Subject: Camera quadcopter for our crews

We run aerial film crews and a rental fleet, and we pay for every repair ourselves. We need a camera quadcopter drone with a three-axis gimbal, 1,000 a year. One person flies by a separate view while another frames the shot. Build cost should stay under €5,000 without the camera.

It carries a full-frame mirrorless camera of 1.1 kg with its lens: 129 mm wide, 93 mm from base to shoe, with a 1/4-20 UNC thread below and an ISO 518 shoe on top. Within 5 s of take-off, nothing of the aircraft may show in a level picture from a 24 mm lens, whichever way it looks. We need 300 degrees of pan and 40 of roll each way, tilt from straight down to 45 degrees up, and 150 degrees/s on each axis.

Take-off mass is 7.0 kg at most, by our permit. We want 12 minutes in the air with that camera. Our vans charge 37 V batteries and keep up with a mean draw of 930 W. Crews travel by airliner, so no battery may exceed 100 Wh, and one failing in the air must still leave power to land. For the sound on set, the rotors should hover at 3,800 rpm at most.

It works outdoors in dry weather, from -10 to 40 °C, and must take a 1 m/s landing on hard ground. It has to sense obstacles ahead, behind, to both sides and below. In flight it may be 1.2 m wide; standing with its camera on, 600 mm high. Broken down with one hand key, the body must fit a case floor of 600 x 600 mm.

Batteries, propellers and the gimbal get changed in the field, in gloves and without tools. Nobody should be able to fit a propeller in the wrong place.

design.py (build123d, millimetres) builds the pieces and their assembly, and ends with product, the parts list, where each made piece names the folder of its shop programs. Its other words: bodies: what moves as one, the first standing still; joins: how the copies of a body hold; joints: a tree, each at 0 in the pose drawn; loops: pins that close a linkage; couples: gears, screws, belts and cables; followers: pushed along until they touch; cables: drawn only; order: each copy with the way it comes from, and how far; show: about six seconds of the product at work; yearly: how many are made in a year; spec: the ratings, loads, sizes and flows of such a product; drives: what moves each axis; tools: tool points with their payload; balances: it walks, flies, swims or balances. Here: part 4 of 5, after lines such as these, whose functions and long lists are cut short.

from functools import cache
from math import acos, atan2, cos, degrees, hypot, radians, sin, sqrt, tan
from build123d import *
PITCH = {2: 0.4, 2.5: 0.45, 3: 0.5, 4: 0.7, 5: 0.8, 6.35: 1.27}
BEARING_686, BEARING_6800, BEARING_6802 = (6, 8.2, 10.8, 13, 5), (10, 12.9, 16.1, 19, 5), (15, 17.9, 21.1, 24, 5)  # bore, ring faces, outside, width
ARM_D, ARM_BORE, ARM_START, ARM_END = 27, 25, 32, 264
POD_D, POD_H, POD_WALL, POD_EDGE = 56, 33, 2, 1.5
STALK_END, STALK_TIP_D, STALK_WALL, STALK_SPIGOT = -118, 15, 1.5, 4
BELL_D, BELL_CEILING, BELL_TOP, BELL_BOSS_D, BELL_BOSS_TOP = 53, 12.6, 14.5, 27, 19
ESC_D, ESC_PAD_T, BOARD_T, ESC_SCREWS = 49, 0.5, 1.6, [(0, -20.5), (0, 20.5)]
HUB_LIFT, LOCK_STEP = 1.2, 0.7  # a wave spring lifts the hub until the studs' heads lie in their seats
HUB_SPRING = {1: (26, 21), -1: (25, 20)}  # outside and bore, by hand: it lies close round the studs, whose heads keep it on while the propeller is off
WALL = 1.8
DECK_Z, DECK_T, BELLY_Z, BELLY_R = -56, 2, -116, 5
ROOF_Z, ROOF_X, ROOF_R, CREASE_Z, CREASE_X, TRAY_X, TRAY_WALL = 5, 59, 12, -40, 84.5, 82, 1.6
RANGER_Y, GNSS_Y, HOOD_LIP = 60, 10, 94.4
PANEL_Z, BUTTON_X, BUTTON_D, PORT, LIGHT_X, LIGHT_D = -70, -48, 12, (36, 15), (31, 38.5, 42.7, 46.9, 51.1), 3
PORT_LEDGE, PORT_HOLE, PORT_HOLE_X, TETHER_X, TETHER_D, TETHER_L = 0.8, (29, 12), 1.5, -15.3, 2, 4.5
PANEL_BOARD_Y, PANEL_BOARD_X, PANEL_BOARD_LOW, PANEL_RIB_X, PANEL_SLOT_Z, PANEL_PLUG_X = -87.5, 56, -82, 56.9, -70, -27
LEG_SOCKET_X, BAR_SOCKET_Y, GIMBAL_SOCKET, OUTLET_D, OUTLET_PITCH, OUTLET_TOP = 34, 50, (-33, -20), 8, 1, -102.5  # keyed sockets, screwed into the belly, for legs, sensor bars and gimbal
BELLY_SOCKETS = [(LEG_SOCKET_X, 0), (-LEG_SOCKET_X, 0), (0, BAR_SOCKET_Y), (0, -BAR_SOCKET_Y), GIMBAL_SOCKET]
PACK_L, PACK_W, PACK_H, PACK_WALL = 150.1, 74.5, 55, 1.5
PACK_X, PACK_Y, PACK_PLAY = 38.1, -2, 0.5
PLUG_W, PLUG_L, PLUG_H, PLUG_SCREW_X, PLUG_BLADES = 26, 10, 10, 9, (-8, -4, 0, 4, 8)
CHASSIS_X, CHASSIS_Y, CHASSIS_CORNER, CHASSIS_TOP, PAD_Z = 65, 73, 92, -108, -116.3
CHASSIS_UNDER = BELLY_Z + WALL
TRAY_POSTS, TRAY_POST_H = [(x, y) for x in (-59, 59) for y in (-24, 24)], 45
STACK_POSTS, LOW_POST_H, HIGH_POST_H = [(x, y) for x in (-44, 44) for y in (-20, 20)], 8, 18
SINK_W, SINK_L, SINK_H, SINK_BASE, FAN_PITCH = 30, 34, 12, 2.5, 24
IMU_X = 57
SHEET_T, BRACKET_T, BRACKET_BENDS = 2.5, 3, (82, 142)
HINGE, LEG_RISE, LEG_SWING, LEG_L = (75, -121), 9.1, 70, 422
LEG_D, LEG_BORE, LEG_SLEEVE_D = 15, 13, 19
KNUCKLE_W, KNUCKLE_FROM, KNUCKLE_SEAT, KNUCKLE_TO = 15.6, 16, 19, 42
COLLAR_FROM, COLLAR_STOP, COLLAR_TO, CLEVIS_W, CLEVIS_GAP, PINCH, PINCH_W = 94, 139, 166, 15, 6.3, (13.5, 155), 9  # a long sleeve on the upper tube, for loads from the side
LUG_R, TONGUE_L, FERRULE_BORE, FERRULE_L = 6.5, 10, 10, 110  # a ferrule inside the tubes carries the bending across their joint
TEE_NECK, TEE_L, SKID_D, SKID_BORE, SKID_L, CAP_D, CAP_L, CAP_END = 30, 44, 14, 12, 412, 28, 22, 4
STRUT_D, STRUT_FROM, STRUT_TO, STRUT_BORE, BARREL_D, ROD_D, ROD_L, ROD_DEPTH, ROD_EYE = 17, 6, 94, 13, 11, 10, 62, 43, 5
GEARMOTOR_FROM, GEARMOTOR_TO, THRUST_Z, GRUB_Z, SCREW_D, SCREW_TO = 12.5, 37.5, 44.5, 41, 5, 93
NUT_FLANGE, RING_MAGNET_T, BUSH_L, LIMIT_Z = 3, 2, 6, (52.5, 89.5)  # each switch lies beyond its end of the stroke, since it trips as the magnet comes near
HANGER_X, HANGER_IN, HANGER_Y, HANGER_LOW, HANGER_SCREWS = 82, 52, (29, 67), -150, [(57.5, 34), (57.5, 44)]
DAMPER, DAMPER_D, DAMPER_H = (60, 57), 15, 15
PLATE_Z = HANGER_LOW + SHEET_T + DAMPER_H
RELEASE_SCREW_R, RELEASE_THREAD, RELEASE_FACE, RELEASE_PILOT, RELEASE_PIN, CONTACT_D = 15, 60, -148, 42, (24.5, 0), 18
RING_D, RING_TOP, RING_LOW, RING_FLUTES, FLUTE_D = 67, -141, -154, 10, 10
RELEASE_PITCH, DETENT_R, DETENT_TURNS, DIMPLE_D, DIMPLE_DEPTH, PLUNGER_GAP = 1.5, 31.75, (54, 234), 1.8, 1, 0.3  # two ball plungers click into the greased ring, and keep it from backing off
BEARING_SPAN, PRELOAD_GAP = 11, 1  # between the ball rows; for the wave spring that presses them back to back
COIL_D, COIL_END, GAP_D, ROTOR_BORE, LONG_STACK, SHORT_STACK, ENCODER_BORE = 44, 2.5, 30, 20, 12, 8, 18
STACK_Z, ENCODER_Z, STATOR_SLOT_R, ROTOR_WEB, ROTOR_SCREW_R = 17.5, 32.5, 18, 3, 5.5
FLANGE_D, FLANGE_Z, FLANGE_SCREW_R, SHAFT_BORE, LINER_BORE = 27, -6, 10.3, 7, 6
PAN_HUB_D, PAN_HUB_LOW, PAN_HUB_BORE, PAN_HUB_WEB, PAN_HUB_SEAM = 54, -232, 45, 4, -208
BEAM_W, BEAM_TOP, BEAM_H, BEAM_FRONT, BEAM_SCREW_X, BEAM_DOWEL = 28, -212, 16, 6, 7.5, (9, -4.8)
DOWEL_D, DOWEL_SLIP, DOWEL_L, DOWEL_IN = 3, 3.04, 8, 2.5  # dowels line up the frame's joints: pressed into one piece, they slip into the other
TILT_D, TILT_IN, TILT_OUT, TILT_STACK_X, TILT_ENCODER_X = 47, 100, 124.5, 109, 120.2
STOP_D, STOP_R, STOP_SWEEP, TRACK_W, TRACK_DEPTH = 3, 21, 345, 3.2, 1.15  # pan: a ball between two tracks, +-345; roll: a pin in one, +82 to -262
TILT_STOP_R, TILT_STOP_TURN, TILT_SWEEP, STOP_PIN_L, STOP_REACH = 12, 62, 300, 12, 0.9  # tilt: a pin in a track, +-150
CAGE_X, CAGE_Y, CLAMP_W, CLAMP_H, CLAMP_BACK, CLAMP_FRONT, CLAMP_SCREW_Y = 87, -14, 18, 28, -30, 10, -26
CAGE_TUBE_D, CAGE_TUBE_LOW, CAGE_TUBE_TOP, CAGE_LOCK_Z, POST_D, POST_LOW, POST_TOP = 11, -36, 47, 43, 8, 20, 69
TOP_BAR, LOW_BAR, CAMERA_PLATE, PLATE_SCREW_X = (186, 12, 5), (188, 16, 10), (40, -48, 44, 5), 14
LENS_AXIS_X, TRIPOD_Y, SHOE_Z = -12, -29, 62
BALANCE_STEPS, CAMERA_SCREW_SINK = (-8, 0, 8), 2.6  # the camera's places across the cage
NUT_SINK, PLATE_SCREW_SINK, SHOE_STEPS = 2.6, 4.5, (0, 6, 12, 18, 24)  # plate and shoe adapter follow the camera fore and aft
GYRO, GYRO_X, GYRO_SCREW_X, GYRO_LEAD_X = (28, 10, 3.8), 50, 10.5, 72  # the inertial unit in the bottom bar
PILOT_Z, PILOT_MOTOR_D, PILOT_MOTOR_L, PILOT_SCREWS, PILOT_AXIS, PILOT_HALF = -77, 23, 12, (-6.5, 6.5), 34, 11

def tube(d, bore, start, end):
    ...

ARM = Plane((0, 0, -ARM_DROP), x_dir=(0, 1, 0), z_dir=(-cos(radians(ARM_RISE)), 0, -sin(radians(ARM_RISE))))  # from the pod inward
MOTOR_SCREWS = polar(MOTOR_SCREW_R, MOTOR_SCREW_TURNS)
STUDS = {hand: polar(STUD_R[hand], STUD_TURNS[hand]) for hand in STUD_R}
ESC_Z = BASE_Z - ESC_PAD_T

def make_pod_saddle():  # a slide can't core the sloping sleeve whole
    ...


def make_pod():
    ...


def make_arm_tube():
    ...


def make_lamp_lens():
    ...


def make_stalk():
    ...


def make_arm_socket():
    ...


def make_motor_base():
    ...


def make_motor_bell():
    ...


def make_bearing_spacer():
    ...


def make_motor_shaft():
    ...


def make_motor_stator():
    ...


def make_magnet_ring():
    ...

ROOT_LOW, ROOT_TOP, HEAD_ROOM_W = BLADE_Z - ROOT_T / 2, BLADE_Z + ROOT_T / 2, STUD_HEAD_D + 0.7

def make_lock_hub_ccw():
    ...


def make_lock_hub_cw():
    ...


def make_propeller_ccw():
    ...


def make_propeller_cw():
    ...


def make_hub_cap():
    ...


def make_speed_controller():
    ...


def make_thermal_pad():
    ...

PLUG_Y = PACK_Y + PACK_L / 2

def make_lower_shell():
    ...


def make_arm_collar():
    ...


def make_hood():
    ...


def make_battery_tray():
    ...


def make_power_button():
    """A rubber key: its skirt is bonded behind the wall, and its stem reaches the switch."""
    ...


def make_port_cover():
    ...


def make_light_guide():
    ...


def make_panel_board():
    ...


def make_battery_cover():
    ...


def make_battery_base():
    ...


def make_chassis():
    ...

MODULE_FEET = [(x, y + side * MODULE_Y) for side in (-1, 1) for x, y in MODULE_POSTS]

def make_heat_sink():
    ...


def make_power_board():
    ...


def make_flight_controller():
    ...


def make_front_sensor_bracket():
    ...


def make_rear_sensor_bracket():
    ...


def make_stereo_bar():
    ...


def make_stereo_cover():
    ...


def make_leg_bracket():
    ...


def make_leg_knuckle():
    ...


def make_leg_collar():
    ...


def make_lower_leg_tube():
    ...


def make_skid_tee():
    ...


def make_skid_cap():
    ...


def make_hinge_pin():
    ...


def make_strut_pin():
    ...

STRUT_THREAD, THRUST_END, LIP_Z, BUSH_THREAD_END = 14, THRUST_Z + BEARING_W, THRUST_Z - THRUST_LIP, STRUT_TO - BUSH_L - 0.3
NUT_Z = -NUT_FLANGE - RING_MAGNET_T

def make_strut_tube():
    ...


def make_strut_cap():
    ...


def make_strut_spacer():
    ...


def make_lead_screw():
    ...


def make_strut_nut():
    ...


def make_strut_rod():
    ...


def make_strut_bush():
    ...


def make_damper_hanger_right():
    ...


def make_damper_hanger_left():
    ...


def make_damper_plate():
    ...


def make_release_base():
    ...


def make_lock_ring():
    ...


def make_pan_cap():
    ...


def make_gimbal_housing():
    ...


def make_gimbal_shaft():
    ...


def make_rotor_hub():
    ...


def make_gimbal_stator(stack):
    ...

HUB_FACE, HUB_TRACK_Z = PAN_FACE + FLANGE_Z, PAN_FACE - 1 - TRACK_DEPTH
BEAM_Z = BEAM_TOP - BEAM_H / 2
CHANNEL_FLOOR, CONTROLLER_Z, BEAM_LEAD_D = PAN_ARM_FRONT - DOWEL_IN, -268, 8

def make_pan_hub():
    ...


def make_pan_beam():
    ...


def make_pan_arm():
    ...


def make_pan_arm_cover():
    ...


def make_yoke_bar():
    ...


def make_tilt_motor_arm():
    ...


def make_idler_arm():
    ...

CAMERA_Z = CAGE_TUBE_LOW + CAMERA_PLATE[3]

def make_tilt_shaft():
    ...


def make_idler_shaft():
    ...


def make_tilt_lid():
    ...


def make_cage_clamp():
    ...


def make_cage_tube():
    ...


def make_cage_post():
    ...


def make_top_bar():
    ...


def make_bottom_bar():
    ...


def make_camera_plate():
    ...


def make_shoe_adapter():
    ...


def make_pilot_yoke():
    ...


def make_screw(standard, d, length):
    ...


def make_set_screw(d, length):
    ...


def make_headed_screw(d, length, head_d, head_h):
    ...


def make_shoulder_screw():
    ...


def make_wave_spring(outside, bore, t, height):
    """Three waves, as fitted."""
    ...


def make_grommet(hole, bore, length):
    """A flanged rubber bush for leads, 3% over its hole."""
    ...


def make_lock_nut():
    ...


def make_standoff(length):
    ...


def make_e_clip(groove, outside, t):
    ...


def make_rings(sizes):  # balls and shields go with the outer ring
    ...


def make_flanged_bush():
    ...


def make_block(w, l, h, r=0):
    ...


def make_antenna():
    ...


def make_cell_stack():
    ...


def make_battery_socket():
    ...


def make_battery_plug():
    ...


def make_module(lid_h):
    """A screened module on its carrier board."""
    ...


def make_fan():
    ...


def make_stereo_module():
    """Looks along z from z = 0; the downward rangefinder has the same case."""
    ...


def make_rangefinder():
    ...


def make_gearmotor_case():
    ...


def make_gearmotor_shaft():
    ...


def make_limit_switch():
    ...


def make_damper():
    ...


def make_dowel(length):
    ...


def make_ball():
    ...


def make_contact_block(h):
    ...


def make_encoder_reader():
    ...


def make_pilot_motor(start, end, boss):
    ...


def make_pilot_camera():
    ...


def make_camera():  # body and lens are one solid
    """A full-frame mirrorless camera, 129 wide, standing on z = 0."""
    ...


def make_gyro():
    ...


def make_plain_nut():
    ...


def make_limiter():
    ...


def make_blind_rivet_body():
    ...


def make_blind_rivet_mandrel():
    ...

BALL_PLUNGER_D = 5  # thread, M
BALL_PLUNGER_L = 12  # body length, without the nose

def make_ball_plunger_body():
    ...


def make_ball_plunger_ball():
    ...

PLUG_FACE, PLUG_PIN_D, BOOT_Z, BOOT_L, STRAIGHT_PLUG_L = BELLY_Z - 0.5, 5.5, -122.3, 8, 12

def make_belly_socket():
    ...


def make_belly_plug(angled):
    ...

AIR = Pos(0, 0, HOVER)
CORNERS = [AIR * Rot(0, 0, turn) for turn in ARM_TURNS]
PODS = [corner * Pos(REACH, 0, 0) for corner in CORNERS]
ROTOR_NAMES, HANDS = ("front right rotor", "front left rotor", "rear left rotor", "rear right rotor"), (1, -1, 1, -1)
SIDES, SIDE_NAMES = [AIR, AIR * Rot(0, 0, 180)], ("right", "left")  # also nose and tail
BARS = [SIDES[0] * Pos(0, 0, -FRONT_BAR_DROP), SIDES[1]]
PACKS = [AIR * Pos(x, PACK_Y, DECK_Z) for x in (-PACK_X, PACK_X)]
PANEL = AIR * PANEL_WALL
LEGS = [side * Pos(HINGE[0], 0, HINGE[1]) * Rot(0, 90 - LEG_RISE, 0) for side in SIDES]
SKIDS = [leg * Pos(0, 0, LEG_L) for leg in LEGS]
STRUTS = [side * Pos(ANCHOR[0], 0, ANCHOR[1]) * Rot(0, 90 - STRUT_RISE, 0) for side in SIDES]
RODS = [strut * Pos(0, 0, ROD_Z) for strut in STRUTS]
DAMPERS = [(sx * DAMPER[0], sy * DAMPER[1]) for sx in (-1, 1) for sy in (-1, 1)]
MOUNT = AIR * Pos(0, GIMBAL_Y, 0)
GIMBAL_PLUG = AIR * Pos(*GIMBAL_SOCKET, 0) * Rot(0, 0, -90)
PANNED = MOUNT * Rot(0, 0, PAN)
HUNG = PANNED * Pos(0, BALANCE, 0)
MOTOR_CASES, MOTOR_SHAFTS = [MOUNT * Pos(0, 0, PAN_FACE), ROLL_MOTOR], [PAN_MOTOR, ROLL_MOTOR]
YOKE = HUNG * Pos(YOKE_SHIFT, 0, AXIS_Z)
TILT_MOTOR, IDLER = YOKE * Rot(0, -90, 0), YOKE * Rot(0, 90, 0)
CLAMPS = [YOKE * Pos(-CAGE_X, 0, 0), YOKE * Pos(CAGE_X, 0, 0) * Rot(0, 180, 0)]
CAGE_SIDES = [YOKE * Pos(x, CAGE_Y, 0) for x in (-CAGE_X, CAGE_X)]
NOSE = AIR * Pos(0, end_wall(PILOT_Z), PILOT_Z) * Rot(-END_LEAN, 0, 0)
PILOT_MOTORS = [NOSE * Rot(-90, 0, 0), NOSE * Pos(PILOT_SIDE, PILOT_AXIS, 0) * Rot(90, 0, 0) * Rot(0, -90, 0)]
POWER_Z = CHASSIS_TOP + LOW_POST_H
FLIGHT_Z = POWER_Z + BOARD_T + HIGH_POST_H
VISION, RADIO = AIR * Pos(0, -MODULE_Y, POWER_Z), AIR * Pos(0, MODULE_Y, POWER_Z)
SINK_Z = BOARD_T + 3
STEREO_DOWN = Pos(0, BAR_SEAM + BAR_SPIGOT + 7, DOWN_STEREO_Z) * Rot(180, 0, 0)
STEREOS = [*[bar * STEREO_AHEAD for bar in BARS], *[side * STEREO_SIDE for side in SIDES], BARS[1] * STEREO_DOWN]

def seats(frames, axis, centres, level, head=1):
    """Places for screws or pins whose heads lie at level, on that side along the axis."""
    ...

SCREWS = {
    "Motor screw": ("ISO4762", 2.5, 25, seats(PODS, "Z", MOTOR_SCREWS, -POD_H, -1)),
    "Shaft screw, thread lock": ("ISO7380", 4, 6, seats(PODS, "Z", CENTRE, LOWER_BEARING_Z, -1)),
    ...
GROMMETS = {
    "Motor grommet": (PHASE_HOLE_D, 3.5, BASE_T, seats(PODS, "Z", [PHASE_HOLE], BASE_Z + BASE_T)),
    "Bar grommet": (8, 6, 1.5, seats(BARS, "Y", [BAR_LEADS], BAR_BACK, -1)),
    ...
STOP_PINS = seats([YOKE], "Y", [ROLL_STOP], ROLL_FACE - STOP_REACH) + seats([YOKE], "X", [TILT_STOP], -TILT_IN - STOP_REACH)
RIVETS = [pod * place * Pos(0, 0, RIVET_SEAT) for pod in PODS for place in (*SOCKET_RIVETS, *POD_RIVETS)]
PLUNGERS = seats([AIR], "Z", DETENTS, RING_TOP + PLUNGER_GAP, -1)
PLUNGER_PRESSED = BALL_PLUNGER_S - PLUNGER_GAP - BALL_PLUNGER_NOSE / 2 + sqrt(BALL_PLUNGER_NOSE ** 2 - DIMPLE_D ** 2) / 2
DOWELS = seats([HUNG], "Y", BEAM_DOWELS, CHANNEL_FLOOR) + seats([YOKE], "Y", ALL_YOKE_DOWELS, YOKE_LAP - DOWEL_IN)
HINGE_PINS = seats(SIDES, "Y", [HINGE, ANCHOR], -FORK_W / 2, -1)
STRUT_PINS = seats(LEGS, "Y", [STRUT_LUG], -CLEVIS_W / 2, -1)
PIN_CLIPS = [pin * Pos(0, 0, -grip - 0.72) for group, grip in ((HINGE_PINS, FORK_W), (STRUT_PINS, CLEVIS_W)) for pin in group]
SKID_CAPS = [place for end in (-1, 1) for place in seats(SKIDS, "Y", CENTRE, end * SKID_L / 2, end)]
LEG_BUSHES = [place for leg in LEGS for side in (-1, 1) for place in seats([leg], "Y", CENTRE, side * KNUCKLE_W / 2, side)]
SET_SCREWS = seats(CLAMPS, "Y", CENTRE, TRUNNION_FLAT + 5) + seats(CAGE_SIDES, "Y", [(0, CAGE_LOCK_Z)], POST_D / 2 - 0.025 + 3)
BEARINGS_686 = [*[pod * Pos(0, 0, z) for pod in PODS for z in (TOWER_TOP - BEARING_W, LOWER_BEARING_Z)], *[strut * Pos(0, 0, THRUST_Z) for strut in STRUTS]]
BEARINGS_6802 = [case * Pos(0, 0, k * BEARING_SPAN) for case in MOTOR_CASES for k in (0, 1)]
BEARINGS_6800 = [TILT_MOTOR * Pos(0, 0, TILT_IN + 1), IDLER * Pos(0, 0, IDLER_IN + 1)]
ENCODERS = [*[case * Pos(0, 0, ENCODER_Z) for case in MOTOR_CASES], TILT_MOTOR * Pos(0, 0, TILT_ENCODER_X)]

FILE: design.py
def copies_of(shape, places):
    return [place * shape for place in places]


def screws(name):
    return copies_of(make_screw(*SCREWS[name][:3]), SCREWS[name][3])


def grommets(name):
    return copies_of(make_grommet(*GROMMETS[name][:3]), GROMMETS[name][3])


if __name__ == "__main__":
    (inner_686, outer_686), (inner_6802, outer_6802), (inner_6800, outer_6800) = map(make_rings, (BEARING_686, BEARING_6802, BEARING_6800))
    assembly = Compound(children=[
        AIR * make_chassis(),  # Chassis-1
        *copies_of(make_belly_socket(), [AIR * Pos(x, y, 0) for x, y in BELLY_SOCKETS]),  # Belly socket
        *copies_of(make_belly_plug(False), [side * Pos(LEG_SOCKET_X, 0, 0) for side in SIDES]),  # Straight plug
        *copies_of(make_belly_plug(True), [*[side * Pos(0, BAR_SOCKET_Y, 0) for side in SIDES], GIMBAL_PLUG]),  # Angled plug
        AIR * make_lower_shell(),  # Lower shell-1
        AIR * make_battery_tray(),  # Battery tray-1
        AIR * make_hood(),  # Hood-1
        PANEL * Pos(BUTTON_X, 0, 0) * make_power_button(),  # Power button-1
        PANEL * make_port_cover(),  # Port cover-1
        PANEL * make_light_guide(),  # Light guide-1
        AIR * Pos(0, PANEL_BOARD_Y + BOARD_T, PANEL_Z) * Rot(90, 0, 0) * make_panel_board(),  # Panel board-1
        AIR * Pos(0, 0, POWER_Z) * make_power_board(),  # Power board-1
        AIR * Pos(0, 0, FLIGHT_Z) * make_flight_controller(),  # Flight controller-1
        *copies_of(make_standoff(LOW_POST_H), seats([AIR], "Z", STACK_POSTS + MODULE_FEET, CHASSIS_TOP)),  # Low standoff
        *copies_of(make_standoff(HIGH_POST_H), seats([AIR], "Z", STACK_POSTS, POWER_Z + BOARD_T)),  # High standoff
        *copies_of(make_standoff(TRAY_POST_H), seats([AIR], "Z", TRAY_POSTS, CHASSIS_TOP)),  # Tray standoff
        VISION * make_module(SINK_Z - BOARD_T),  # Vision processor-1
        VISION * Pos(0, 0, SINK_Z) * make_heat_sink(),  # Heat sink-1
        VISION * Pos(0, 0, SINK_Z + SINK_H) * make_fan(),  # Cooling fan-1
        RADIO * make_module(6),  # Radio-1
        AIR * Pos(IMU_X, 0, CHASSIS_TOP) * make_block(12, 22, 2),  # Inertial damper-1
        AIR * Pos(IMU_X, 0, CHASSIS_TOP + 2) * make_block(12, 22, 14, 1),  # Inertial unit-1
        AIR * Pos(0, GNSS_Y, ROOF_Z - WALL - 8) * make_block(22, 40, 8, 2),  # Satellite receiver-1
        AIR * Pos(0, RANGER_Y, ROOF_Z - WALL) * make_rangefinder(),  # Upward rangefinder-1
        *copies_of(make_battery_plug(), [AIR * Pos(x, PLUG_Y, DECK_Z) for x in (-PACK_X, PACK_X)]),  # Battery plug
        *copies_of(make_battery_base(), PACKS),  # Battery base
        *copies_of(make_battery_cover(), PACKS),  # Battery cover
        *copies_of(make_cell_stack(), PACKS),  # Battery cells
        *copies_of(make_battery_socket(), [pack * Pos(0, PACK_L / 2, 0) for pack in PACKS]),  # Battery socket
        SIDES[0] * make_front_sensor_bracket(),  # Front sensor bracket-1
        SIDES[1] * make_rear_sensor_bracket(),  # Rear sensor bracket-1
        *copies_of(make_stereo_bar(), BARS),  # Stereo bar
        *copies_of(make_stereo_cover(), BARS),  # Stereo cover
        *copies_of(make_stereo_module(), STEREOS),  # Stereo camera
        BARS[0] * STEREO_DOWN * make_stereo_module(),  # Downward rangefinder-1
        *copies_of(make_arm_socket(), CORNERS),  # Arm socket
        *copies_of(make_arm_collar(), CORNERS),  # Arm collar
        *copies_of(make_arm_tube(), [pod * ARM.location for pod in PODS]),  # Arm tube
        *copies_of(make_blind_rivet_body(), RIVETS),  # Blind rivet body
        *copies_of(make_blind_rivet_mandrel(), RIVETS),  # Blind rivet mandrel
        *copies_of(make_pod(), PODS),  # Pod
        *copies_of(make_pod_saddle(), PODS),  # Pod saddle
        *copies_of(make_limiter(), seats(PODS, "Z", MOTOR_SCREWS, -POD_H)),  # Compression limiter
        *copies_of(make_lamp_lens(), PODS),  # Lamp lens
        *copies_of(make_stalk(), PODS),  # Stalk
        *copies_of(make_antenna(), [pod * Pos(0, 0, STALK_END + STALK_WALL) for pod in PODS]),  # Antenna
        *copies_of(make_motor_base(), PODS),  # Motor base
        *copies_of(make_motor_stator(), PODS),  # Motor stator
        *copies_of(make_thermal_pad(), [pod * Pos(0, 0, ESC_Z) for pod in PODS]),  # Thermal pad
        *copies_of(make_speed_controller(), [pod * Pos(0, 0, ESC_Z) * Rot(180, 0, 0) for pod in PODS]),  # Speed controller
        *copies_of(make_motor_bell(), PODS),  # Motor bell
        *copies_of(make_magnet_ring(), PODS),  # Motor magnet ring
        *copies_of(make_motor_shaft(), PODS),  # Motor shaft
        *copies_of(make_bearing_spacer(), PODS),  # Bearing spacer
        *copies_of(make_wave_spring(*HUB_SPRING[1], 0.2, HUB_LIFT), [pod * Pos(0, 0, BELL_BOSS_TOP) for pod in PODS[0::2]]),  # Hub wave spring
        *copies_of(make_wave_spring(*HUB_SPRING[-1], 0.2, HUB_LIFT), [pod * Pos(0, 0, BELL_BOSS_TOP) for pod in PODS[1::2]]),  # Hub wave spring CW
        *copies_of(make_shoulder_screw(), [place for pod, hand in zip(PODS, HANDS) for place in seats([pod], "Z", STUDS[hand], BELL_BOSS_TOP)]),  # Lock stud
        *copies_of(make_lock_hub_ccw(), PODS[0::2]),  # Lock hub CCW
        *copies_of(make_lock_hub_cw(), PODS[1::2]),  # Lock hub CW
        *copies_of(make_propeller_ccw(), PODS[0::2]),  # Propeller CCW
        *copies_of(make_propeller_cw(), PODS[1::2]),  # Propeller CW
        *copies_of(make_hub_cap(), [pod * Pos(0, 0, ROOT_TOP) for pod in PODS]),  # Hub cap
        *copies_of(inner_686, BEARINGS_686),  # Bearing 686 inner ring
        *copies_of(outer_686, BEARINGS_686),  # Bearing 686 outer ring
        *copies_of(make_leg_bracket(), SIDES),  # Leg bracket

        *copies_of(make_leg_knuckle(), LEGS),  # Leg knuckle
        *copies_of(make_flanged_bush(), LEG_BUSHES),  # Leg bush
        *copies_of(tube(LEG_D, LEG_BORE, KNUCKLE_SEAT, COLLAR_STOP - 1), LEGS),  # Upper leg tube
        *copies_of(make_leg_collar(), LEGS),  # Leg collar
        *copies_of(tube(LEG_BORE - 0.1, FERRULE_BORE, COLLAR_STOP - FERRULE_L / 2, COLLAR_STOP + FERRULE_L / 2), LEGS),  # Leg ferrule
        *copies_of(make_lower_leg_tube(), LEGS),  # Lower leg tube
        *copies_of(make_skid_tee(), SKIDS),  # Skid tee
        *copies_of(tube(SKID_D, SKID_BORE, -SKID_L / 2, SKID_L / 2), [skid * Rot(90, 0, 0) for skid in SKIDS]),  # Skid tube
        *copies_of(make_skid_cap(), SKID_CAPS),  # Skid cap
        *copies_of(make_lock_nut(), seats(LEGS, "Y", [PINCH], PINCH_W / 2)),  # Pinch nut
        *copies_of(make_hinge_pin(), HINGE_PINS),  # Hinge pin
        *copies_of(make_strut_pin(), STRUT_PINS),  # Strut pin
        *copies_of(make_e_clip(3.2, 7, 0.6), PIN_CLIPS),  # Pin clip
        *copies_of(make_strut_cap(), STRUTS),  # Strut cap
        *copies_of(make_strut_tube(), STRUTS),  # Strut tube
        *copies_of(make_gearmotor_case(), STRUTS),  # Leg gearmotor
        *copies_of(make_gearmotor_shaft(), STRUTS),  # Leg gearmotor shaft
        *copies_of(make_strut_spacer(), STRUTS),  # Strut spacer
        *copies_of(make_lead_screw(), STRUTS),  # Lead screw
        *copies_of(make_set_screw(2, 4), seats(STRUTS, "X", [(0, GRUB_Z)], 5)),  # Coupling set screw
        *copies_of(make_e_clip(4, 9, 0.7), [strut * Pos(0, 0, THRUST_END + 0.02) for strut in STRUTS]),  # Thrust clip
        *copies_of(make_strut_bush(), STRUTS),  # Strut bush
        *copies_of(make_limit_switch(), [strut * Pos(0, 0, z) for strut in STRUTS for z in LIMIT_Z]),  # Limit switch
        *copies_of(make_strut_rod(), RODS),  # Strut rod
        *copies_of(make_strut_nut(), RODS),  # Strut nut
        *copies_of(tube(ROD_D, 8, -RING_MAGNET_T, 0), RODS),  # Strut magnet
        *copies_of(make_damper_hanger_right(), SIDES),  # Damper hanger right
        *copies_of(make_damper_hanger_left(), SIDES),  # Damper hanger left
        *copies_of(make_damper(), seats([AIR], "Z", DAMPERS, HANGER_LOW + SHEET_T)),  # Damper
        AIR * Pos(0, 0, PLATE_Z) * make_damper_plate(),  # Damper plate-1
        *copies_of(make_ball_plunger_body(), PLUNGERS),  # Ball plunger body
        *copies_of(make_ball_plunger_ball(), [place * Pos(0, 0, -PLUNGER_PRESSED) for place in PLUNGERS]),  # Ball plunger ball
        MOUNT * make_release_base(),  # Release base-1
        MOUNT * Pos(0, 0, RELEASE_FACE + 2) * make_contact_block(8),  # Release contacts-1
        MOUNT * make_lock_ring(),  # Lock ring-1
        MOUNT * make_pan_cap(),  # Pan cap-1
        MOUNT * Pos(0, 0, RELEASE_FACE - 3) * make_contact_block(5),  # Gimbal contacts-1
        MOUNT * Pos(*RELEASE_PIN, RELEASE_FACE - 4) * make_dowel(8),  # Release dowel-1
        MOUNT * Pos(0, -STOP_R, HUB_TRACK_Z + STOP_D / 2) * make_ball(),  # Stop ball-1
        *copies_of(make_dowel(STOP_PIN_L), STOP_PINS),  # Stop pin
        *copies_of(make_gimbal_housing(), MOTOR_CASES),  # Gimbal housing
        *copies_of(make_gimbal_stator(LONG_STACK), [case * Pos(0, 0, STACK_Z) for case in MOTOR_CASES]),  # Gimbal stator
        *copies_of(make_gimbal_shaft(), MOTOR_SHAFTS),  # Gimbal shaft
        *copies_of(make_rotor_hub(), MOTOR_SHAFTS),  # Rotor hub
        *copies_of(make_wave_spring(17.8, 15.2, 0.3, PRELOAD_GAP), [shaft * Pos(0, 0, -PRELOAD_GAP) for shaft in MOTOR_SHAFTS]),  # Preload spring
        *copies_of(tube(SHAFT_BORE + 0.05, LINER_BORE, FLANGE_Z, STACK_Z + ROTOR_WEB + 3), MOTOR_SHAFTS),  # Shaft liner
        *copies_of(tube(GAP_D - 1, ROTOR_BORE, STACK_Z, STACK_Z + LONG_STACK), MOTOR_SHAFTS),  # Gimbal rotor
        *copies_of(inner_6802, BEARINGS_6802),  # Bearing 6802 inner ring
        *copies_of(outer_6802, BEARINGS_6802),  # Bearing 6802 outer ring
        *copies_of(tube(22, ENCODER_BORE, 0, 2.5), ENCODERS),  # Encoder ring
        *copies_of(make_encoder_reader(), ENCODERS),  # Encoder reader
        PANNED * make_pan_hub(),  # Pan hub-1
        PANNED * Pos(BEAM_W / 2 + 16, 0, BEAM_Z) * Rot(0, 90, 0) * make_headed_screw(4, 16, 10, 7),  # Thumb screw-1
        PANNED * Pos(-PAN_HUB_D / 2, 0, BEAM_Z) * Rot(0, -90, 0) * make_set_screw(4, 16),  # Stop screw-1
        *copies_of(make_dowel(DOWEL_L), DOWELS),  # Frame dowel
        HUNG * make_pan_beam(),  # Pan beam-1
        HUNG * make_pan_arm(),  # Pan arm-1
        HUNG * Pos(0, CHANNEL_FLOOR, CONTROLLER_Z) * Rot(90, 0, 0) * make_block(22, 60, 6, 2),  # Gimbal controller-1
        HUNG * make_pan_arm_cover(),  # Pan arm cover-1
        YOKE * make_yoke_bar(),  # Yoke bar-1
        YOKE * make_tilt_motor_arm(),  # Tilt motor arm-1
        YOKE * make_idler_arm(),  # Idler arm-1
        *copies_of(inner_6800, BEARINGS_6800),  # Bearing 6800 inner ring
        *copies_of(outer_6800, BEARINGS_6800),  # Bearing 6800 outer ring
        TILT_MOTOR * Pos(0, 0, TILT_STACK_X) * make_gimbal_stator(SHORT_STACK),  # Tilt stator-1
        TILT_MOTOR * tube(GAP_D - 1, ROTOR_BORE, TILT_STACK_X, TILT_STACK_X + SHORT_STACK),  # Tilt rotor-1
        TILT_MOTOR * make_tilt_lid(),  # Tilt lid-1
        TILT_MOTOR * make_tilt_shaft(),  # Tilt shaft-1
        IDLER * make_idler_shaft(),  # Idler shaft-1
        *copies_of(make_cage_clamp(), CLAMPS),  # Cage clamp
        *copies_of(make_set_screw(3, 5), SET_SCREWS[:2]),  # Trunnion set screw
        *copies_of(make_cage_tube(), CAGE_SIDES),  # Cage tube
        *copies_of(make_cage_post(), CAGE_SIDES),  # Cage post
        *copies_of(make_set_screw(3, 3), SET_SCREWS[2:]),  # Post set screw
        YOKE * Pos(0, CAGE_Y, POST_TOP) * make_top_bar(),  # Top bar-1
        YOKE * Pos(0, CAGE_Y, CAGE_TUBE_LOW) * make_bottom_bar(),  # Bottom bar-1
        YOKE * Pos(LENS_AXIS_X, 0, CAGE_TUBE_LOW) * make_camera_plate(),  # Camera plate-1
        *copies_of(make_plain_nut(), [YOKE * Pos(LENS_AXIS_X + x, CAGE_Y, CAMERA_Z - NUT_SINK) for x in (-PLATE_SCREW_X, PLATE_SCREW_X)]),  # Plate nut
        YOKE * Pos(GYRO_X, CAGE_Y, CAGE_TUBE_LOW - 2) * make_gyro(),  # Cage inertial unit-1
        YOKE * Pos(0, 0, CAMERA_Z) * make_camera(),  # Camera-1
        YOKE * Pos(LENS_AXIS_X, CAGE_Y, 0) * make_shoe_adapter(),  # Shoe adapter-1
        YOKE * Pos(LENS_AXIS_X, TRIPOD_Y, CAGE_TUBE_LOW + CAMERA_SCREW_SINK) * Rot(180, 0, 0) * make_headed_screw(6.35, 7, 11.5, 2.5),  # Camera screw-1
        *copies_of(make_pilot_motor(0, 5, (5, 6)), PILOT_MOTORS),  # Pilot motor stator
        *copies_of(make_pilot_motor(6.1, PILOT_MOTOR_L, (6.05, 7)), PILOT_MOTORS),  # Pilot motor rotor
        NOSE * make_pilot_yoke(),  # Pilot yoke-1
        NOSE * Pos(0, PILOT_AXIS, 0) * make_pilot_camera(),  # Pilot camera-1
        *grommets("Motor grommet"),  # Motor grommet
        *grommets("Bar grommet"),  # Bar grommet
        *grommets("Beam grommet"),  # Beam grommet
        *grommets("Yoke grommet"),  # Yoke grommet
        *grommets("Idler grommet"),  # Idler grommet
        *grommets("Small grommet"),  # Small grommet
        *screws("Motor screw"),  # Motor screw
        *screws("Shaft screw, thread lock"),  # Shaft screw, thread lock
        *screws("Controller screw"),  # Controller screw
        *screws("Root screw"),  # Root screw
        *screws("Socket screw, thread lock"),  # Socket screw, thread lock
        *screws("Board screw"),  # Board screw
        *screws("Fan screw"),  # Fan screw
        *screws("Plug screw"),  # Plug screw
        *screws("Tray screw"),  # Tray screw
        *screws("Hood screw"),  # Hood screw
        *screws("Stereo screw"),  # Stereo screw
        *screws("Down sensor screw"),  # Down sensor screw
        *screws("Shell screw"),  # Shell screw
        *screws("Bar screw"),  # Bar screw
        *screws("Bracket screw"),  # Bracket screw
        *screws("Leg bracket screw"),  # Leg bracket screw
        *screws("Pinch screw"),  # Pinch screw
        *screws("Hanger screw"),  # Hanger screw
        *screws("Damper screw, thread lock"),  # Damper screw, thread lock
        *screws("Release screw"),  # Release screw
        *screws("Housing screw"),  # Housing screw
        *screws("Flange screw"),  # Flange screw
        *screws("Rotor screw"),  # Rotor screw
        *screws("Beam screw"),  # Beam screw
        *screws("Cover screw"),  # Cover screw
        *screws("Yoke screw"),  # Yoke screw
        *screws("Inner yoke screw"),  # Inner yoke screw
        *screws("Drain screw"),  # Drain screw
        *screws("Clamp screw"),  # Clamp screw
        *screws("Bottom bar screw"),  # Bottom bar screw
        *screws("Plate screw"),  # Plate screw
        *screws("Gyro screw"),  # Gyro screw
        *screws("Top bar screw"),  # Top bar screw
        *screws("Pilot screw"),  # Pilot screw
    ])


# ---------------------------------------------------------------- the product
def at(frame, x=0, y=0, z=0):
    return [round(v, 3) for v in (frame * Pos(x, y, z)).position]


def way(frame, x=0, y=0, z=0):
    return [round(v, 6) for v in ((frame * Pos(x, y, z)).position - frame.position).normalized()]


def n(name, *numbers):
    return [f"{name}-{k}" for k in numbers]


def share(name, each, k):
    """The copies of a piece that belong to the kth of several like units."""
    return n(name, *range(each * k + 1, each * (k + 1) + 1))


def every(name):
    return share(name, len(SCREWS[name][3]), 0)


def rings(size, k):
    return [f"Bearing {size} inner ring-{k}", f"Bearing {size} outer ring-{k}"]


def put(names, frame=None, direction=(0, 0, 1), travel=60, **more):
    return {"put": [names] if isinstance(names, str) else names, **({"from": way(frame, *direction), "travel": travel} if frame else {}), **more}


def group(name, *steps):
    return {"group": name, "steps": list(steps)}


def thread(d, start, end, male=False, pitch=None):
    point = lambda p: list(p) if isinstance(p, tuple) else [0, 0, p]
    return {"male": male, "d": d, "pitch": pitch or PITCH[d], "from": point(start), "to": point(end)}


def made(name, material, finish, **more):
    return {name: {"folder": name.lower().replace(" ", "_"), "material": material, "finish": finish, **more}}


def bought(name, sold_as, finish=None, material=None, grams=None, **more):
    return {name: {"bought": sold_as, **({"finish": finish, "material": material, "grams": grams} if finish else {}), **more}}


UP, DOWN, AHEAD, BEHIND, RIGHT, LEFT = (0, 0, 1), (0, 0, -1), (0, 1, 0), (0, -1, 0), (1, 0, 0), (-1, 0, 0)
AL, SHEET, STAINLESS, NYLON, BLEND, RUBBER = "aluminium 6061-T6", "aluminium 5052-H32", "stainless steel 303", "PA6-GF30", "PC-ABS", "rubber EPDM"
GREY, DARK, BLACK, GREY_METAL, BLACK_METAL, HUB_METAL = "#3d454a plastic", "#2b3034 plastic", "#17191b plastic", "#3d454a anodised", "#22262b anodised", "#8a8f92 anodised"
OUTRUNNER = "frameless brushless outrunner motor 4608, 180 KV, 37 V, 0.55 N m"
LONG_MOTOR, SHORT_MOTOR = "frameless gimbal motor 44 x 12, bore 20, 0.37 N m", "frameless gimbal motor 44 x 8, bore 20, 0.25 N m"
GEARMOTOR, PILOT_MOTOR = "planetary gear motor 13 mm, 12 V 2 W, 600 rpm, 0.025 N m, with suppression capacitor", "miniature brushless gimbal motor 1806 with encoder and driver, 12 V, 0.015 N m"
ENCODER, BLADES = "magnetic encoder ring and reader 22, bore 18, absolute 14 bit", "blade battery connector, 5 poles, 60 V 40 A"
BELLY_CONNECTOR = "circular push-pull connector 8 mm, keyed, 12 poles, 60 V 4 A, IP67"
RIVET, PLUNGER = "blind rivet 3.2 x 6, dome, aluminium, grip 1.5 to 3.5", "ball plunger M5 x 12, slot, steel, 6 to 12 N"
standoff = lambda name, length, grams: bought(name, f"hexagon standoff M3 x {length}, male-female, aluminium", "aluminium", "aluminium", grams, threads=[thread(3, 0, -5.5, True), thread(3, length, length - 6.5)])
carbon = lambda name, d, bore, length, more="": bought(name, f"carbon fibre tube {d} x {bore}, cut to {length:.0f}{more}", "#343a3f plastic", "carbon fibre", round(0.00122 * (d * d - bore * bore) * length, 1))

PIECES = {
    **made("Chassis", AL, BLACK_METAL, threads=[thread(OUTLET_D, (*p, CHASSIS_TOP), (*p, CHASSIS_UNDER), False, OUTLET_PITCH) for p in BELLY_SOCKETS]),
    **made("Lower shell", BLEND, GREY), **made("Battery tray", NYLON, GREY), **made("Hood", "ASA", GREY),
    **made("Power button", RUBBER, GREY), **made("Port cover", RUBBER, GREY), **made("Light guide", "PC", "#e6fff0 plastic"),
    **made("Panel board", "FR4", "green"), **made("Power board", "FR4", "green"), **made("Flight controller", "FR4", "green"), **made("Speed controller", "FR4", "green"),
    **made("Heat sink", "aluminium 6063-T6", "aluminium"), **made("Battery base", "PC-ABS V0", DARK), **made("Battery cover", "PC-ABS V0", "#485055 plastic"),
    **made("Front sensor bracket", SHEET, BLACK_METAL), **made("Rear sensor bracket", SHEET, BLACK_METAL), **made("Stereo bar", AL, GREY_METAL), **made("Stereo cover", "ASA", GREY),
    **made("Arm socket", AL, BLACK_METAL), **made("Arm collar", RUBBER, BLACK), **made("Pod", NYLON, GREY), **made("Pod saddle", NYLON, GREY), **made("Lamp lens", "PC", "#7df5a0 plastic"), **made("Stalk", "ASA", GREY),
    **made("Motor base", AL, BLACK_METAL), **made("Motor bell", AL, "#4c5459 anodised"), **made("Motor shaft", STAINLESS, "stainless steel"), **made("Bearing spacer", AL, "aluminium"), **made("Thermal pad", "silicone", "#9aa7b5 plastic"),
    **made("Propeller CCW", NYLON, "#5a6064 plastic"), **made("Propeller CW", NYLON, "#5a6064 plastic"), **made("Hub cap", SHEET, HUB_METAL),
    **made("Lock hub CCW", AL, HUB_METAL), **made("Lock hub CW", AL, HUB_METAL),
    **made("Leg bracket", AL, BLACK_METAL), **made("Leg knuckle", AL, BLACK_METAL), **made("Leg collar", NYLON, DARK), **made("Skid tee", NYLON, DARK), **made("Skid cap", RUBBER, DARK),
    **made("Hinge pin", "stainless steel 420", "stainless steel"), **made("Strut pin", "stainless steel 420", "stainless steel"),
    **made("Strut cap", AL, BLACK_METAL, threads=[thread(STRUT_THREAD, GEARMOTOR_FROM - 0.5, STRUT_FROM + 1.6, True, 1)]),
    **made("Strut tube", AL, BLACK_METAL, threads=[thread(STRUT_THREAD, STRUT_FROM, STRUT_FROM + 6.5, False, 1), thread(STRUT_THREAD, STRUT_TO, BUSH_THREAD_END, False, 1)]),
    **made("Strut spacer", "brass C360", "brass"), **made("Strut bush", "acetal (POM)", BLACK, threads=[thread(STRUT_THREAD, STRUT_TO - BUSH_L, STRUT_TO - 1.6, True, 1)]),
    **made("Lead screw", STAINLESS, "stainless steel", threads=[thread(SCREW_D, SCREW_TO, THRUST_END + 2.5, True)]),
    **made("Strut nut", "brass C360", "brass", threads=[thread(SCREW_D, NUT_Z, 6), thread(8, 6, 0.8, True, 0.75)]),
    **made("Strut rod", AL, BLACK_METAL, threads=[thread(8, 0, 8, False, 0.75)]),
    **made("Damper hanger right", SHEET, GREY_METAL), **made("Damper hanger left", SHEET, GREY_METAL), **made("Damper plate", SHEET, BLACK_METAL),
    **made("Release base", AL, BLACK_METAL, threads=[thread(RELEASE_THREAD, RELEASE_FACE, RING_TOP, True, RELEASE_PITCH)]),
    **made("Lock ring", AL, BLACK_METAL, threads=[thread(RELEASE_THREAD, RING_TOP, RELEASE_FACE, False, RELEASE_PITCH)]), **made("Pan cap", AL, GREY_METAL),
    **made("Gimbal housing", AL, GREY_METAL), **made("Gimbal shaft", AL, "aluminium"), **made("Rotor hub", AL, "aluminium"),
    **made("Pan hub", AL, GREY_METAL), **made("Pan beam", AL, BLACK_METAL), **made("Pan arm", AL, BLACK_METAL), **made("Pan arm cover", SHEET, "#2c333b anodised"),
    **made("Yoke bar", AL, "#333b41 anodised"), **made("Tilt motor arm", AL, "#333b41 anodised"), **made("Idler arm", AL, "#333b41 anodised"), **made("Tilt lid", AL, "#333b41 anodised"),
    **made("Tilt shaft", AL, "aluminium"), **made("Idler shaft", AL, "aluminium"), **made("Cage clamp", AL, BLACK_METAL), **made("Cage tube", AL, BLACK_METAL), **made("Cage post", AL, BLACK_METAL),
    **made("Top bar", SHEET, BLACK_METAL), **made("Bottom bar", AL, BLACK_METAL), **made("Camera plate", AL, BLACK_METAL), **made("Shoe adapter", AL, BLACK_METAL), **made("Pilot yoke", SHEET, BLACK_METAL),
    **{name: {"bought": f"TAPPING {d}x{length}" if standard == "TAPPING" else f"{standard} M{d}x{length}", "finish": "blackened steel" if name == "Hood screw" else "stainless steel"}
       for name, (standard, d, length, _) in SCREWS.items()},
    **{name: {"bought": f"BEARING {size}"} for size in (686, 6802, 6800) for name in (f"Bearing {size} inner ring", f"Bearing {size} outer ring")},
    **bought("Pinch nut", "ISO10511 M3"), **bought("Pin clip", "DIN6799 3.2"), **bought("Thrust clip", "DIN6799 4"), **bought("Release dowel", "ISO2338 3x8"),
    **bought("Coupling set screw", "ISO4026 M2x4"), **bought("Trunnion set screw", "ISO4026 M3x5"), **bought("Post set screw", "ISO4026 M3x3"),
    **bought("Stop screw", "ISO4026 M4x16"), **bought("Frame dowel", "ISO2338 3x8"), **bought("Plate nut", "ISO4032 M3"),
    **bought("Blind rivet body", RIVET, BLACK_METAL, "aluminium AlMg3.5", 0.16, set=True), **bought("Blind rivet mandrel", RIVET, "zinc steel", "mild steel", 0.18),
    **bought("Compression limiter", "headed compression limiter for M2.5, 4 x 21, head 6", "aluminium", "aluminium", 0.45),
    **bought("Ball plunger body", PLUNGER, "blackened steel", "mild steel", 1.4, threads=[thread(BALL_PLUNGER_D, -BALL_PLUNGER_L, 0, True)]), **bought("Ball plunger ball", PLUNGER, "hardened steel", "hardened steel", 0.11),
    **bought("Preload spring", "wave spring washer 17.8 x 15.2 x 0.3, three waves, free height 1.5, 50 N at 1.0", "stainless steel", "stainless spring steel 17-7PH", 0.2, flexible=True),
    **bought("Shaft liner", f"PTFE tube {SHAFT_BORE} x {LINER_BORE}, cut to {STACK_Z + ROTOR_WEB + 3 - FLANGE_Z:g}", "#f2f2ee plastic", "PTFE", 0.7),
    **bought("Belly socket", BELLY_CONNECTOR + ", panel socket M8 x 1 with pigtail", "nickel", "brass and PBT", 3, threads=[thread(OUTLET_D, CHASSIS_TOP, PLUG_FACE, True, OUTLET_PITCH)]),
    **bought("Straight plug", BELLY_CONNECTOR + ", straight plug", BLACK, "PBT and copper", 2), **bought("Angled plug", BELLY_CONNECTOR + ", angled plug", BLACK, "PBT and copper", 2),
    **standoff("Low standoff", LOW_POST_H, 0.5), **standoff("High standoff", HIGH_POST_H, 1.2), **standoff("Tray standoff", TRAY_POST_H, 3.2),
    **carbon("Arm tube", ARM_D, ARM_BORE, ARM_END - ARM_START, ", chamfered, and drilled in a jig for its rivets"), **carbon("Leg ferrule", LEG_BORE, FERRULE_BORE, FERRULE_L, " and ground to slide"),
    **carbon("Upper leg tube", LEG_D, LEG_BORE, COLLAR_STOP - 1 - KNUCKLE_SEAT),
    **carbon("Lower leg tube", LEG_D, LEG_BORE, LEG_L - COLLAR_STOP - 10, " and notched at both ends"), **carbon("Skid tube", SKID_D, SKID_BORE, SKID_L),
    **bought("Lock stud", "shoulder screw 4 x 4, M3", "stainless steel", "stainless steel", 1, threads=[thread(3, 0, -4, True)]),
    **bought("Hub wave spring", "wave spring washer 26 x 21 x 0.2, three waves, free height 1.8, 7 N at 1.2", "stainless steel", "stainless spring steel 17-7PH", 0.3, flexible=True),
    **bought("Hub wave spring CW", "wave spring washer 25 x 20 x 0.2, three waves, free height 1.8, 8 N at 1.2", "stainless steel", "stainless spring steel 17-7PH", 0.3, flexible=True),
    **bought("Stop ball", "BALL 3"), **bought("Stop pin", f"grooved pin 3 x {STOP_PIN_L}, grooved over half its length, ISO 8745", "stainless steel", "stainless steel", 0.7),
    **{name: {"bought": f"rubber grommet sleeve for a {hole} mm hole, bore {bore}, cut to {length:g}", "finish": "black rubber", "material": "rubber EPDM", "grams": 0.2} for name, (hole, bore, length, _) in GROMMETS.items()},
    **bought("Thumb screw", "knurled thumb screw M4 x 16", BLACK_METAL, "stainless steel", 5, threads=[thread(4, 0, -16, True)]),
    **bought("Camera screw", "camera screw 1/4-20 UNC x 7, low head", "stainless steel", "stainless steel", 4, threads=[thread(6.35, 0, -7, True)]),
    **bought("Leg bush", "flanged plain bush 4 x 5.5 x 6, flange 9.5, plastic", DARK, "acetal", 0.2),
    **bought("Strut magnet", "ring magnet 10 x 8 x 2", "nickel", "neodymium", 0.4),
    **bought("Damper", "silicone buffer mount 15 x 15 M4, two tapped holes", BLACK, "silicone with steel plates", 7, threads=[thread(4, 0, 4.5), thread(4, DAMPER_H, DAMPER_H - 4.5)]),
    **bought("Inertial damper", "silicone gel pad 12 x 22 x 2, self-adhesive", "#6f9fd0 plastic", "gel", 0.6),
    **bought("Motor stator", OUTRUNNER, "copper", "silicon steel and copper", 92), **bought("Motor magnet ring", OUTRUNNER, "nickel", "steel and neodymium", 22),
    **bought("Gimbal stator", LONG_MOTOR, "copper", "silicon steel and copper", 70), **bought("Gimbal rotor", LONG_MOTOR, "nickel", "steel and neodymium", 31),
    **bought("Tilt stator", SHORT_MOTOR, "copper", "silicon steel and copper", 52), **bought("Tilt rotor", SHORT_MOTOR, "nickel", "steel and neodymium", 21),
    **bought("Encoder ring", ENCODER, "nickel", "steel and ferrite", 3), **bought("Encoder reader", ENCODER, "green", "FR4", 3.5),
    **bought("Leg gearmotor", GEARMOTOR, "steel", "steel", 17), **bought("Leg gearmotor shaft", GEARMOTOR, "steel", "steel", 0.6),
    **bought("Limit switch", "Hall limit switch for round cylinders, 5 V", BLACK, "plastic", 0.3),
    **bought("Pilot motor stator", PILOT_MOTOR, BLACK_METAL, "aluminium and copper", 8, threads=[thread(2, (x, 0, 0), (x, 0, 4)) for x in PILOT_SCREWS]),
    **bought("Pilot motor rotor", PILOT_MOTOR, BLACK_METAL, "aluminium and steel", 7, threads=[thread(2, (x, 0, PILOT_MOTOR_L), (x, 0, PILOT_MOTOR_L - 4)) for x in PILOT_SCREWS]),
    **bought("Pilot camera", "camera module, 1/4 inch, 8 megapixels, 120 degrees, 5 V 1 W", DARK, "plastic", 14),
    **bought("Stereo camera", "stereo camera module, 90 mm base, 80 degrees, 5 V 1 W", "#1c2a2c plastic", "magnesium", 22),
    **bought("Downward rangefinder", "infrared rangefinder, 0.1 to 2 m, 5 V 0.3 W, in a bar case", "#1c2a2c plastic", "plastic", 12),
    **bought("Upward rangefinder", "infrared rangefinder module, 0.1 to 2 m, 5 V 0.3 W", BLACK, "plastic", 2),
    **bought("Satellite receiver", "GNSS receiver module with patch antenna and compass, 5 V 0.3 W", "#d8cfb8 plastic", "ceramic and FR4", 16),
    **bought("Inertial unit", "inertial measuring unit, 6 axes, weighted case, 3.3 V", "aluminium", "aluminium", 12),
    **bought("Cage inertial unit", "gimbal inertial sensor module, 3 gyros and 3 accelerometers, 5 V, serial", BLACK, "FR4 and plastic", 2),
    **bought("Vision processor", "vision processor module, 12 V 6 W", "green", "FR4", 22), **bought("Radio", "radio module 2.4 GHz, four antennas, 12 V 3 W", "steel", "FR4", 24),
    **bought("Antenna", "sleeve dipole antenna 2.4 GHz", "brass", "brass and plastic", 4), **bought("Cooling fan", "axial fan 30 x 30 x 10, 12 V 0.8 W, 7 m3/h", BLACK, "PBT", 9),
    **bought("Gimbal controller", "three-axis gimbal controller board with motor drivers, 15 to 52 V 3.5 A", "green", "FR4", 14),
    **bought("Release contacts", "spring-pin connector, 12 poles, 60 V 4 A", BLACK, "plastic", 3), **bought("Gimbal contacts", "contact pad connector, 12 poles, 60 V 4 A", BLACK, "plastic", 2),
    **bought("Battery cells", "lithium polymer battery 10S, 37 V 2.518 Ah, 93 Wh, with protection board and thermistor", "aluminium", "lithium polymer cells", 575),
    **bought("Battery socket", BLADES + ", socket", BLACK, "PBT and copper", 6),
    **bought("Battery plug", BLADES + ", plug", BLACK, "PBT and copper", 7, threads=[thread(2, (x, PLUG_L / 2, 0), (x, PLUG_L / 2, 5)) for x in (-PLUG_SCREW_X, PLUG_SCREW_X)]),
    **bought("Camera", "full-frame mirrorless camera with its battery and a 24 mm lens", "#1a1c20 plastic", "magnesium and glass", 1100, threads=[thread(6.35, (LENS_AXIS_X, TRIPOD_Y, 0), (LENS_AXIS_X, TRIPOD_Y, 7))]),
}

BODIES, JOINS, JOINTS, LOOPS, COUPLES, DRIVES, ORDER = {"frame": ["Chassis-1"]}, [], [], [], [], [], [put("Chassis-1")]


def join(how, *pairs):
    JOINS.extend([a, b, how] for a, b in pairs)


def hinge(name, on, moves, frame, axis, travel=None, **more):
    JOINTS.append({"name": name, "type": "hinge", "on": on, "moves": moves, "at": at(frame), "axis": way(frame, *axis), **({"range": list(travel)} if travel else {}), **more})


def drive(joint, stator, rotor, rated, peak, speed, **more):
    DRIVES.append({"joint": joint, "by": [stator, rotor], "rated": rated, "peak": peak, "speed": speed, **more})


# Pressed outer rings also take retaining compound; strut caps and strut nuts take thread lock

# Rotors and arms
PROPELLERS = [f"Propeller {'CCW' if hand > 0 else 'CW'}-{k // 2 + 1}" for k, hand in enumerate(HANDS)]
LOCK_HUBS = [name.replace("Propeller", "Lock hub") for name in PROPELLERS]
HUB_SPRINGS = [f"Hub wave spring{'' if hand > 0 else ' CW'}-{k // 2 + 1}" for k, hand in enumerate(HANDS)]
OUTWARD = tuple(-ARM.z_dir)
for k, (pod, name, hand) in enumerate(zip(PODS, ROTOR_NAMES, HANDS)):
    one = lambda piece: f"{piece}-{k + 1}"
    upper, lower = rings(686, 2 * k + 1), rings(686, 2 * k + 2)
    rivets = [put([f"Blind rivet body-{i + 1}", f"Blind rivet mandrel-{i + 1}"], RIVETS[i], UP, 15) for i in range(4 * k, 4 * k + 4)]
    BODIES[name] = [*map(one, ("Motor bell", "Motor magnet ring", "Motor shaft", "Bearing spacer", "Shaft screw, thread lock", "Hub cap")), *share("Lock stud", 2, k), *share("Root screw", 2, k),
                    HUB_SPRINGS[k], LOCK_HUBS[k], PROPELLERS[k], upper[0], lower[0]]
    hinge(name, "frame", name, pod, (0, 0, hand))
    drive(name, one("Motor stator"), one("Motor magnet ring"), 0.55, 0.9, 32400)
    join("glue", *[map(one, pair) for pair in (("Arm tube", "Arm socket"), ("Arm tube", "Pod"), ("Arm tube", "Pod saddle"), ("Pod saddle", "Pod"), ("Lamp lens", "Pod"), ("Stalk", "Pod"), ("Antenna", "Stalk"), ("Motor stator", "Motor base"), ("Motor magnet ring", "Motor bell"))])
    join("press", (one("Motor shaft"), one("Motor bell")), (upper[1], one("Motor base")), (lower[1], one("Motor base")), (one("Arm collar"), one("Arm tube")), (one("Motor grommet"), one("Motor base")),
         *[(limiter, one("Pod")) for limiter in share("Compression limiter", 4, k)])
    join("snap", *[(LOCK_HUBS[k], stud) for stud in share("Lock stud", 2, k)])  # a bayonet: pushed down 0.7 on its spring, then turned
    join("stake", *[(rivet, one("Arm tube")) for rivet in share("Blind rivet body", 4, k)])  # the mandrel upsets its end inside the tube
    ORDER += [
        group(f"arm {k + 1}", put(one("Arm socket")), put(one("Arm tube"), pod, OUTWARD), *rivets[:2], put(one("Arm collar"), pod, OUTWARD, 200),
              group(f"pod {k + 1}", put(one("Pod")), put([one("Pod saddle"), one("Lamp lens"), *share("Compression limiter", 4, k)], pod, DOWN, 30),
                    group(f"stalk {k + 1}", put(one("Stalk")), put(one("Antenna"), pod, UP, 90)), put(f"@stalk {k + 1}", pod, DOWN, 30),
                    group(f"motor {k + 1}", put(one("Motor base")), put(one("Motor grommet"), pod, UP, 10), put(upper, pod, UP, 20), put(one("Bearing spacer"), pod, DOWN, 30), put(lower, pod, DOWN, 20), put(one("Motor stator"), pod, UP, 30),
                          group(f"bell {k + 1}", put(one("Motor bell")), put(one("Motor magnet ring"), pod, DOWN, 30), put(one("Motor shaft"), pod, DOWN, 50), put(HUB_SPRINGS[k], pod, UP, 30), put(share("Lock stud", 2, k), pod, UP, 30)),
                          put(f"@bell {k + 1}", pod, UP, 40), put(one("Shaft screw, thread lock"), pod, DOWN, 20), put(one("Thermal pad"), pod, DOWN, 20), put(one("Speed controller"), pod, DOWN, 20),
                          put(share("Controller screw", 2, k), pod, DOWN, 20)),
                    put(f"@motor {k + 1}", pod, UP, 40), put(share("Motor screw", 4, k), pod, DOWN, 40)),
              put(f"@pod {k + 1}", pod, OUTWARD), *rivets[2:]),
        put(f"@arm {k + 1}", AIR), put(share("Socket screw, thread lock", 2, k), AIR, DOWN, 20)]

# Boards, tray, hood and shell
join("glue", ("Heat sink-1", "Vision processor-1"), ("Inertial damper-1", "Chassis-1"), ("Inertial unit-1", "Inertial damper-1"), ("Satellite receiver-1", "Hood-1"), ("Upward rangefinder-1", "Hood-1"),
     ("Power button-1", "Lower shell-1"), ("Light guide-1", "Lower shell-1"))
join("press", *zip([*n("Straight plug", 1, 2), *n("Angled plug", 1, 2, 3)], share("Belly socket", 5, 0)))
BODIES["port cover"] = ["Port cover-1"]
JOINTS.append({"name": "port cover", "type": "slide", "on": "frame", "moves": "port cover", "at": at(PANEL), "axis": way(PANEL, *UP), "range": [0, TETHER_L], "holds_by": ["Port cover-1", "Lower shell-1"]})
BODIES["pilot yoke"] = ["Pilot yoke-1", "Pilot motor rotor-1", "Pilot motor stator-2", *n("Pilot screw", 3, 4, 5, 6), *n("Small grommet", 1, 2)]
join("press", *[(grommet, "Pilot yoke-1") for grommet in n("Small grommet", 1, 2)])
BODIES["pilot camera"] = ["Pilot camera-1", "Pilot motor rotor-2", *n("Pilot screw", 7, 8)]
hinge("pilot roll", "frame", "pilot yoke", NOSE, AHEAD, (-40, 40))
hinge("pilot tilt", "pilot yoke", "pilot camera", NOSE * Pos(0, PILOT_AXIS, 0), RIGHT, (-90, 30))
for k, name in enumerate(("pilot roll", "pilot tilt"), 1):
    drive(name, f"Pilot motor stator-{k}", f"Pilot motor rotor-{k}", 0.015, 0.04, 180)
# The belly sockets' pigtails are plugged in as the boards go in, and the shell's leads from above. The tray and then the hood stand open on their front edges, like lids, while theirs are.
ORDER += [
    put(share("Belly socket", 5, 0), AIR), put(share("Low standoff", 8, 0), AIR), put("Inertial damper-1", AIR), put("Inertial unit-1", AIR), put("Power board-1", AIR), put(share("High standoff", 4, 0), AIR), put("Flight controller-1", AIR),
    put(["Vision processor-1", "Radio-1"], AIR), put(every("Board screw"), AIR), put("Heat sink-1", AIR), put("Cooling fan-1", AIR), put(every("Fan screw"), AIR), put(share("Tray standoff", 4, 0), AIR),
    group("shell", put("Lower shell-1"), put(["Power button-1", "Light guide-1"], PANEL, DOWN, 40),
          group("pilot", put(["Pilot motor stator-1", "Pilot motor rotor-1"]), put("Pilot yoke-1", NOSE, AHEAD), put([*n("Pilot screw", 3, 4), "Small grommet-1"], NOSE, AHEAD),
                put(["Pilot motor stator-2", "Pilot motor rotor-2"], NOSE, AHEAD), put([*n("Pilot screw", 5, 6), "Small grommet-2"], NOSE, RIGHT), put("Pilot camera-1", NOSE, AHEAD), put(n("Pilot screw", 7, 8), NOSE, LEFT)),
          put("@pilot", NOSE, AHEAD), put(n("Pilot screw", 1, 2), NOSE, BEHIND, 20), put("Panel board-1", AIR, UP, 40)),
    put("@shell", AIR, DOWN, 80), put(every("Shell screw"), AIR, DOWN, 20), put("Port cover-1", PANEL, UP, 20),
    group("tray", put("Battery tray-1"), put(n("Battery plug", 1, 2), AIR), put(every("Plug screw"), AIR, DOWN, 20), put(n("Stereo camera", 3, 4), AIR, DOWN), put(n("Stereo screw", 5, 6, 7, 8), AIR, DOWN)),
    put("@tray", AIR), put(every("Tray screw"), AIR),
    group("hood", put("Hood-1"), put(["Satellite receiver-1", "Upward rangefinder-1"], AIR, DOWN)), put("@hood", AIR), put(every("Hood screw"), AIR)]
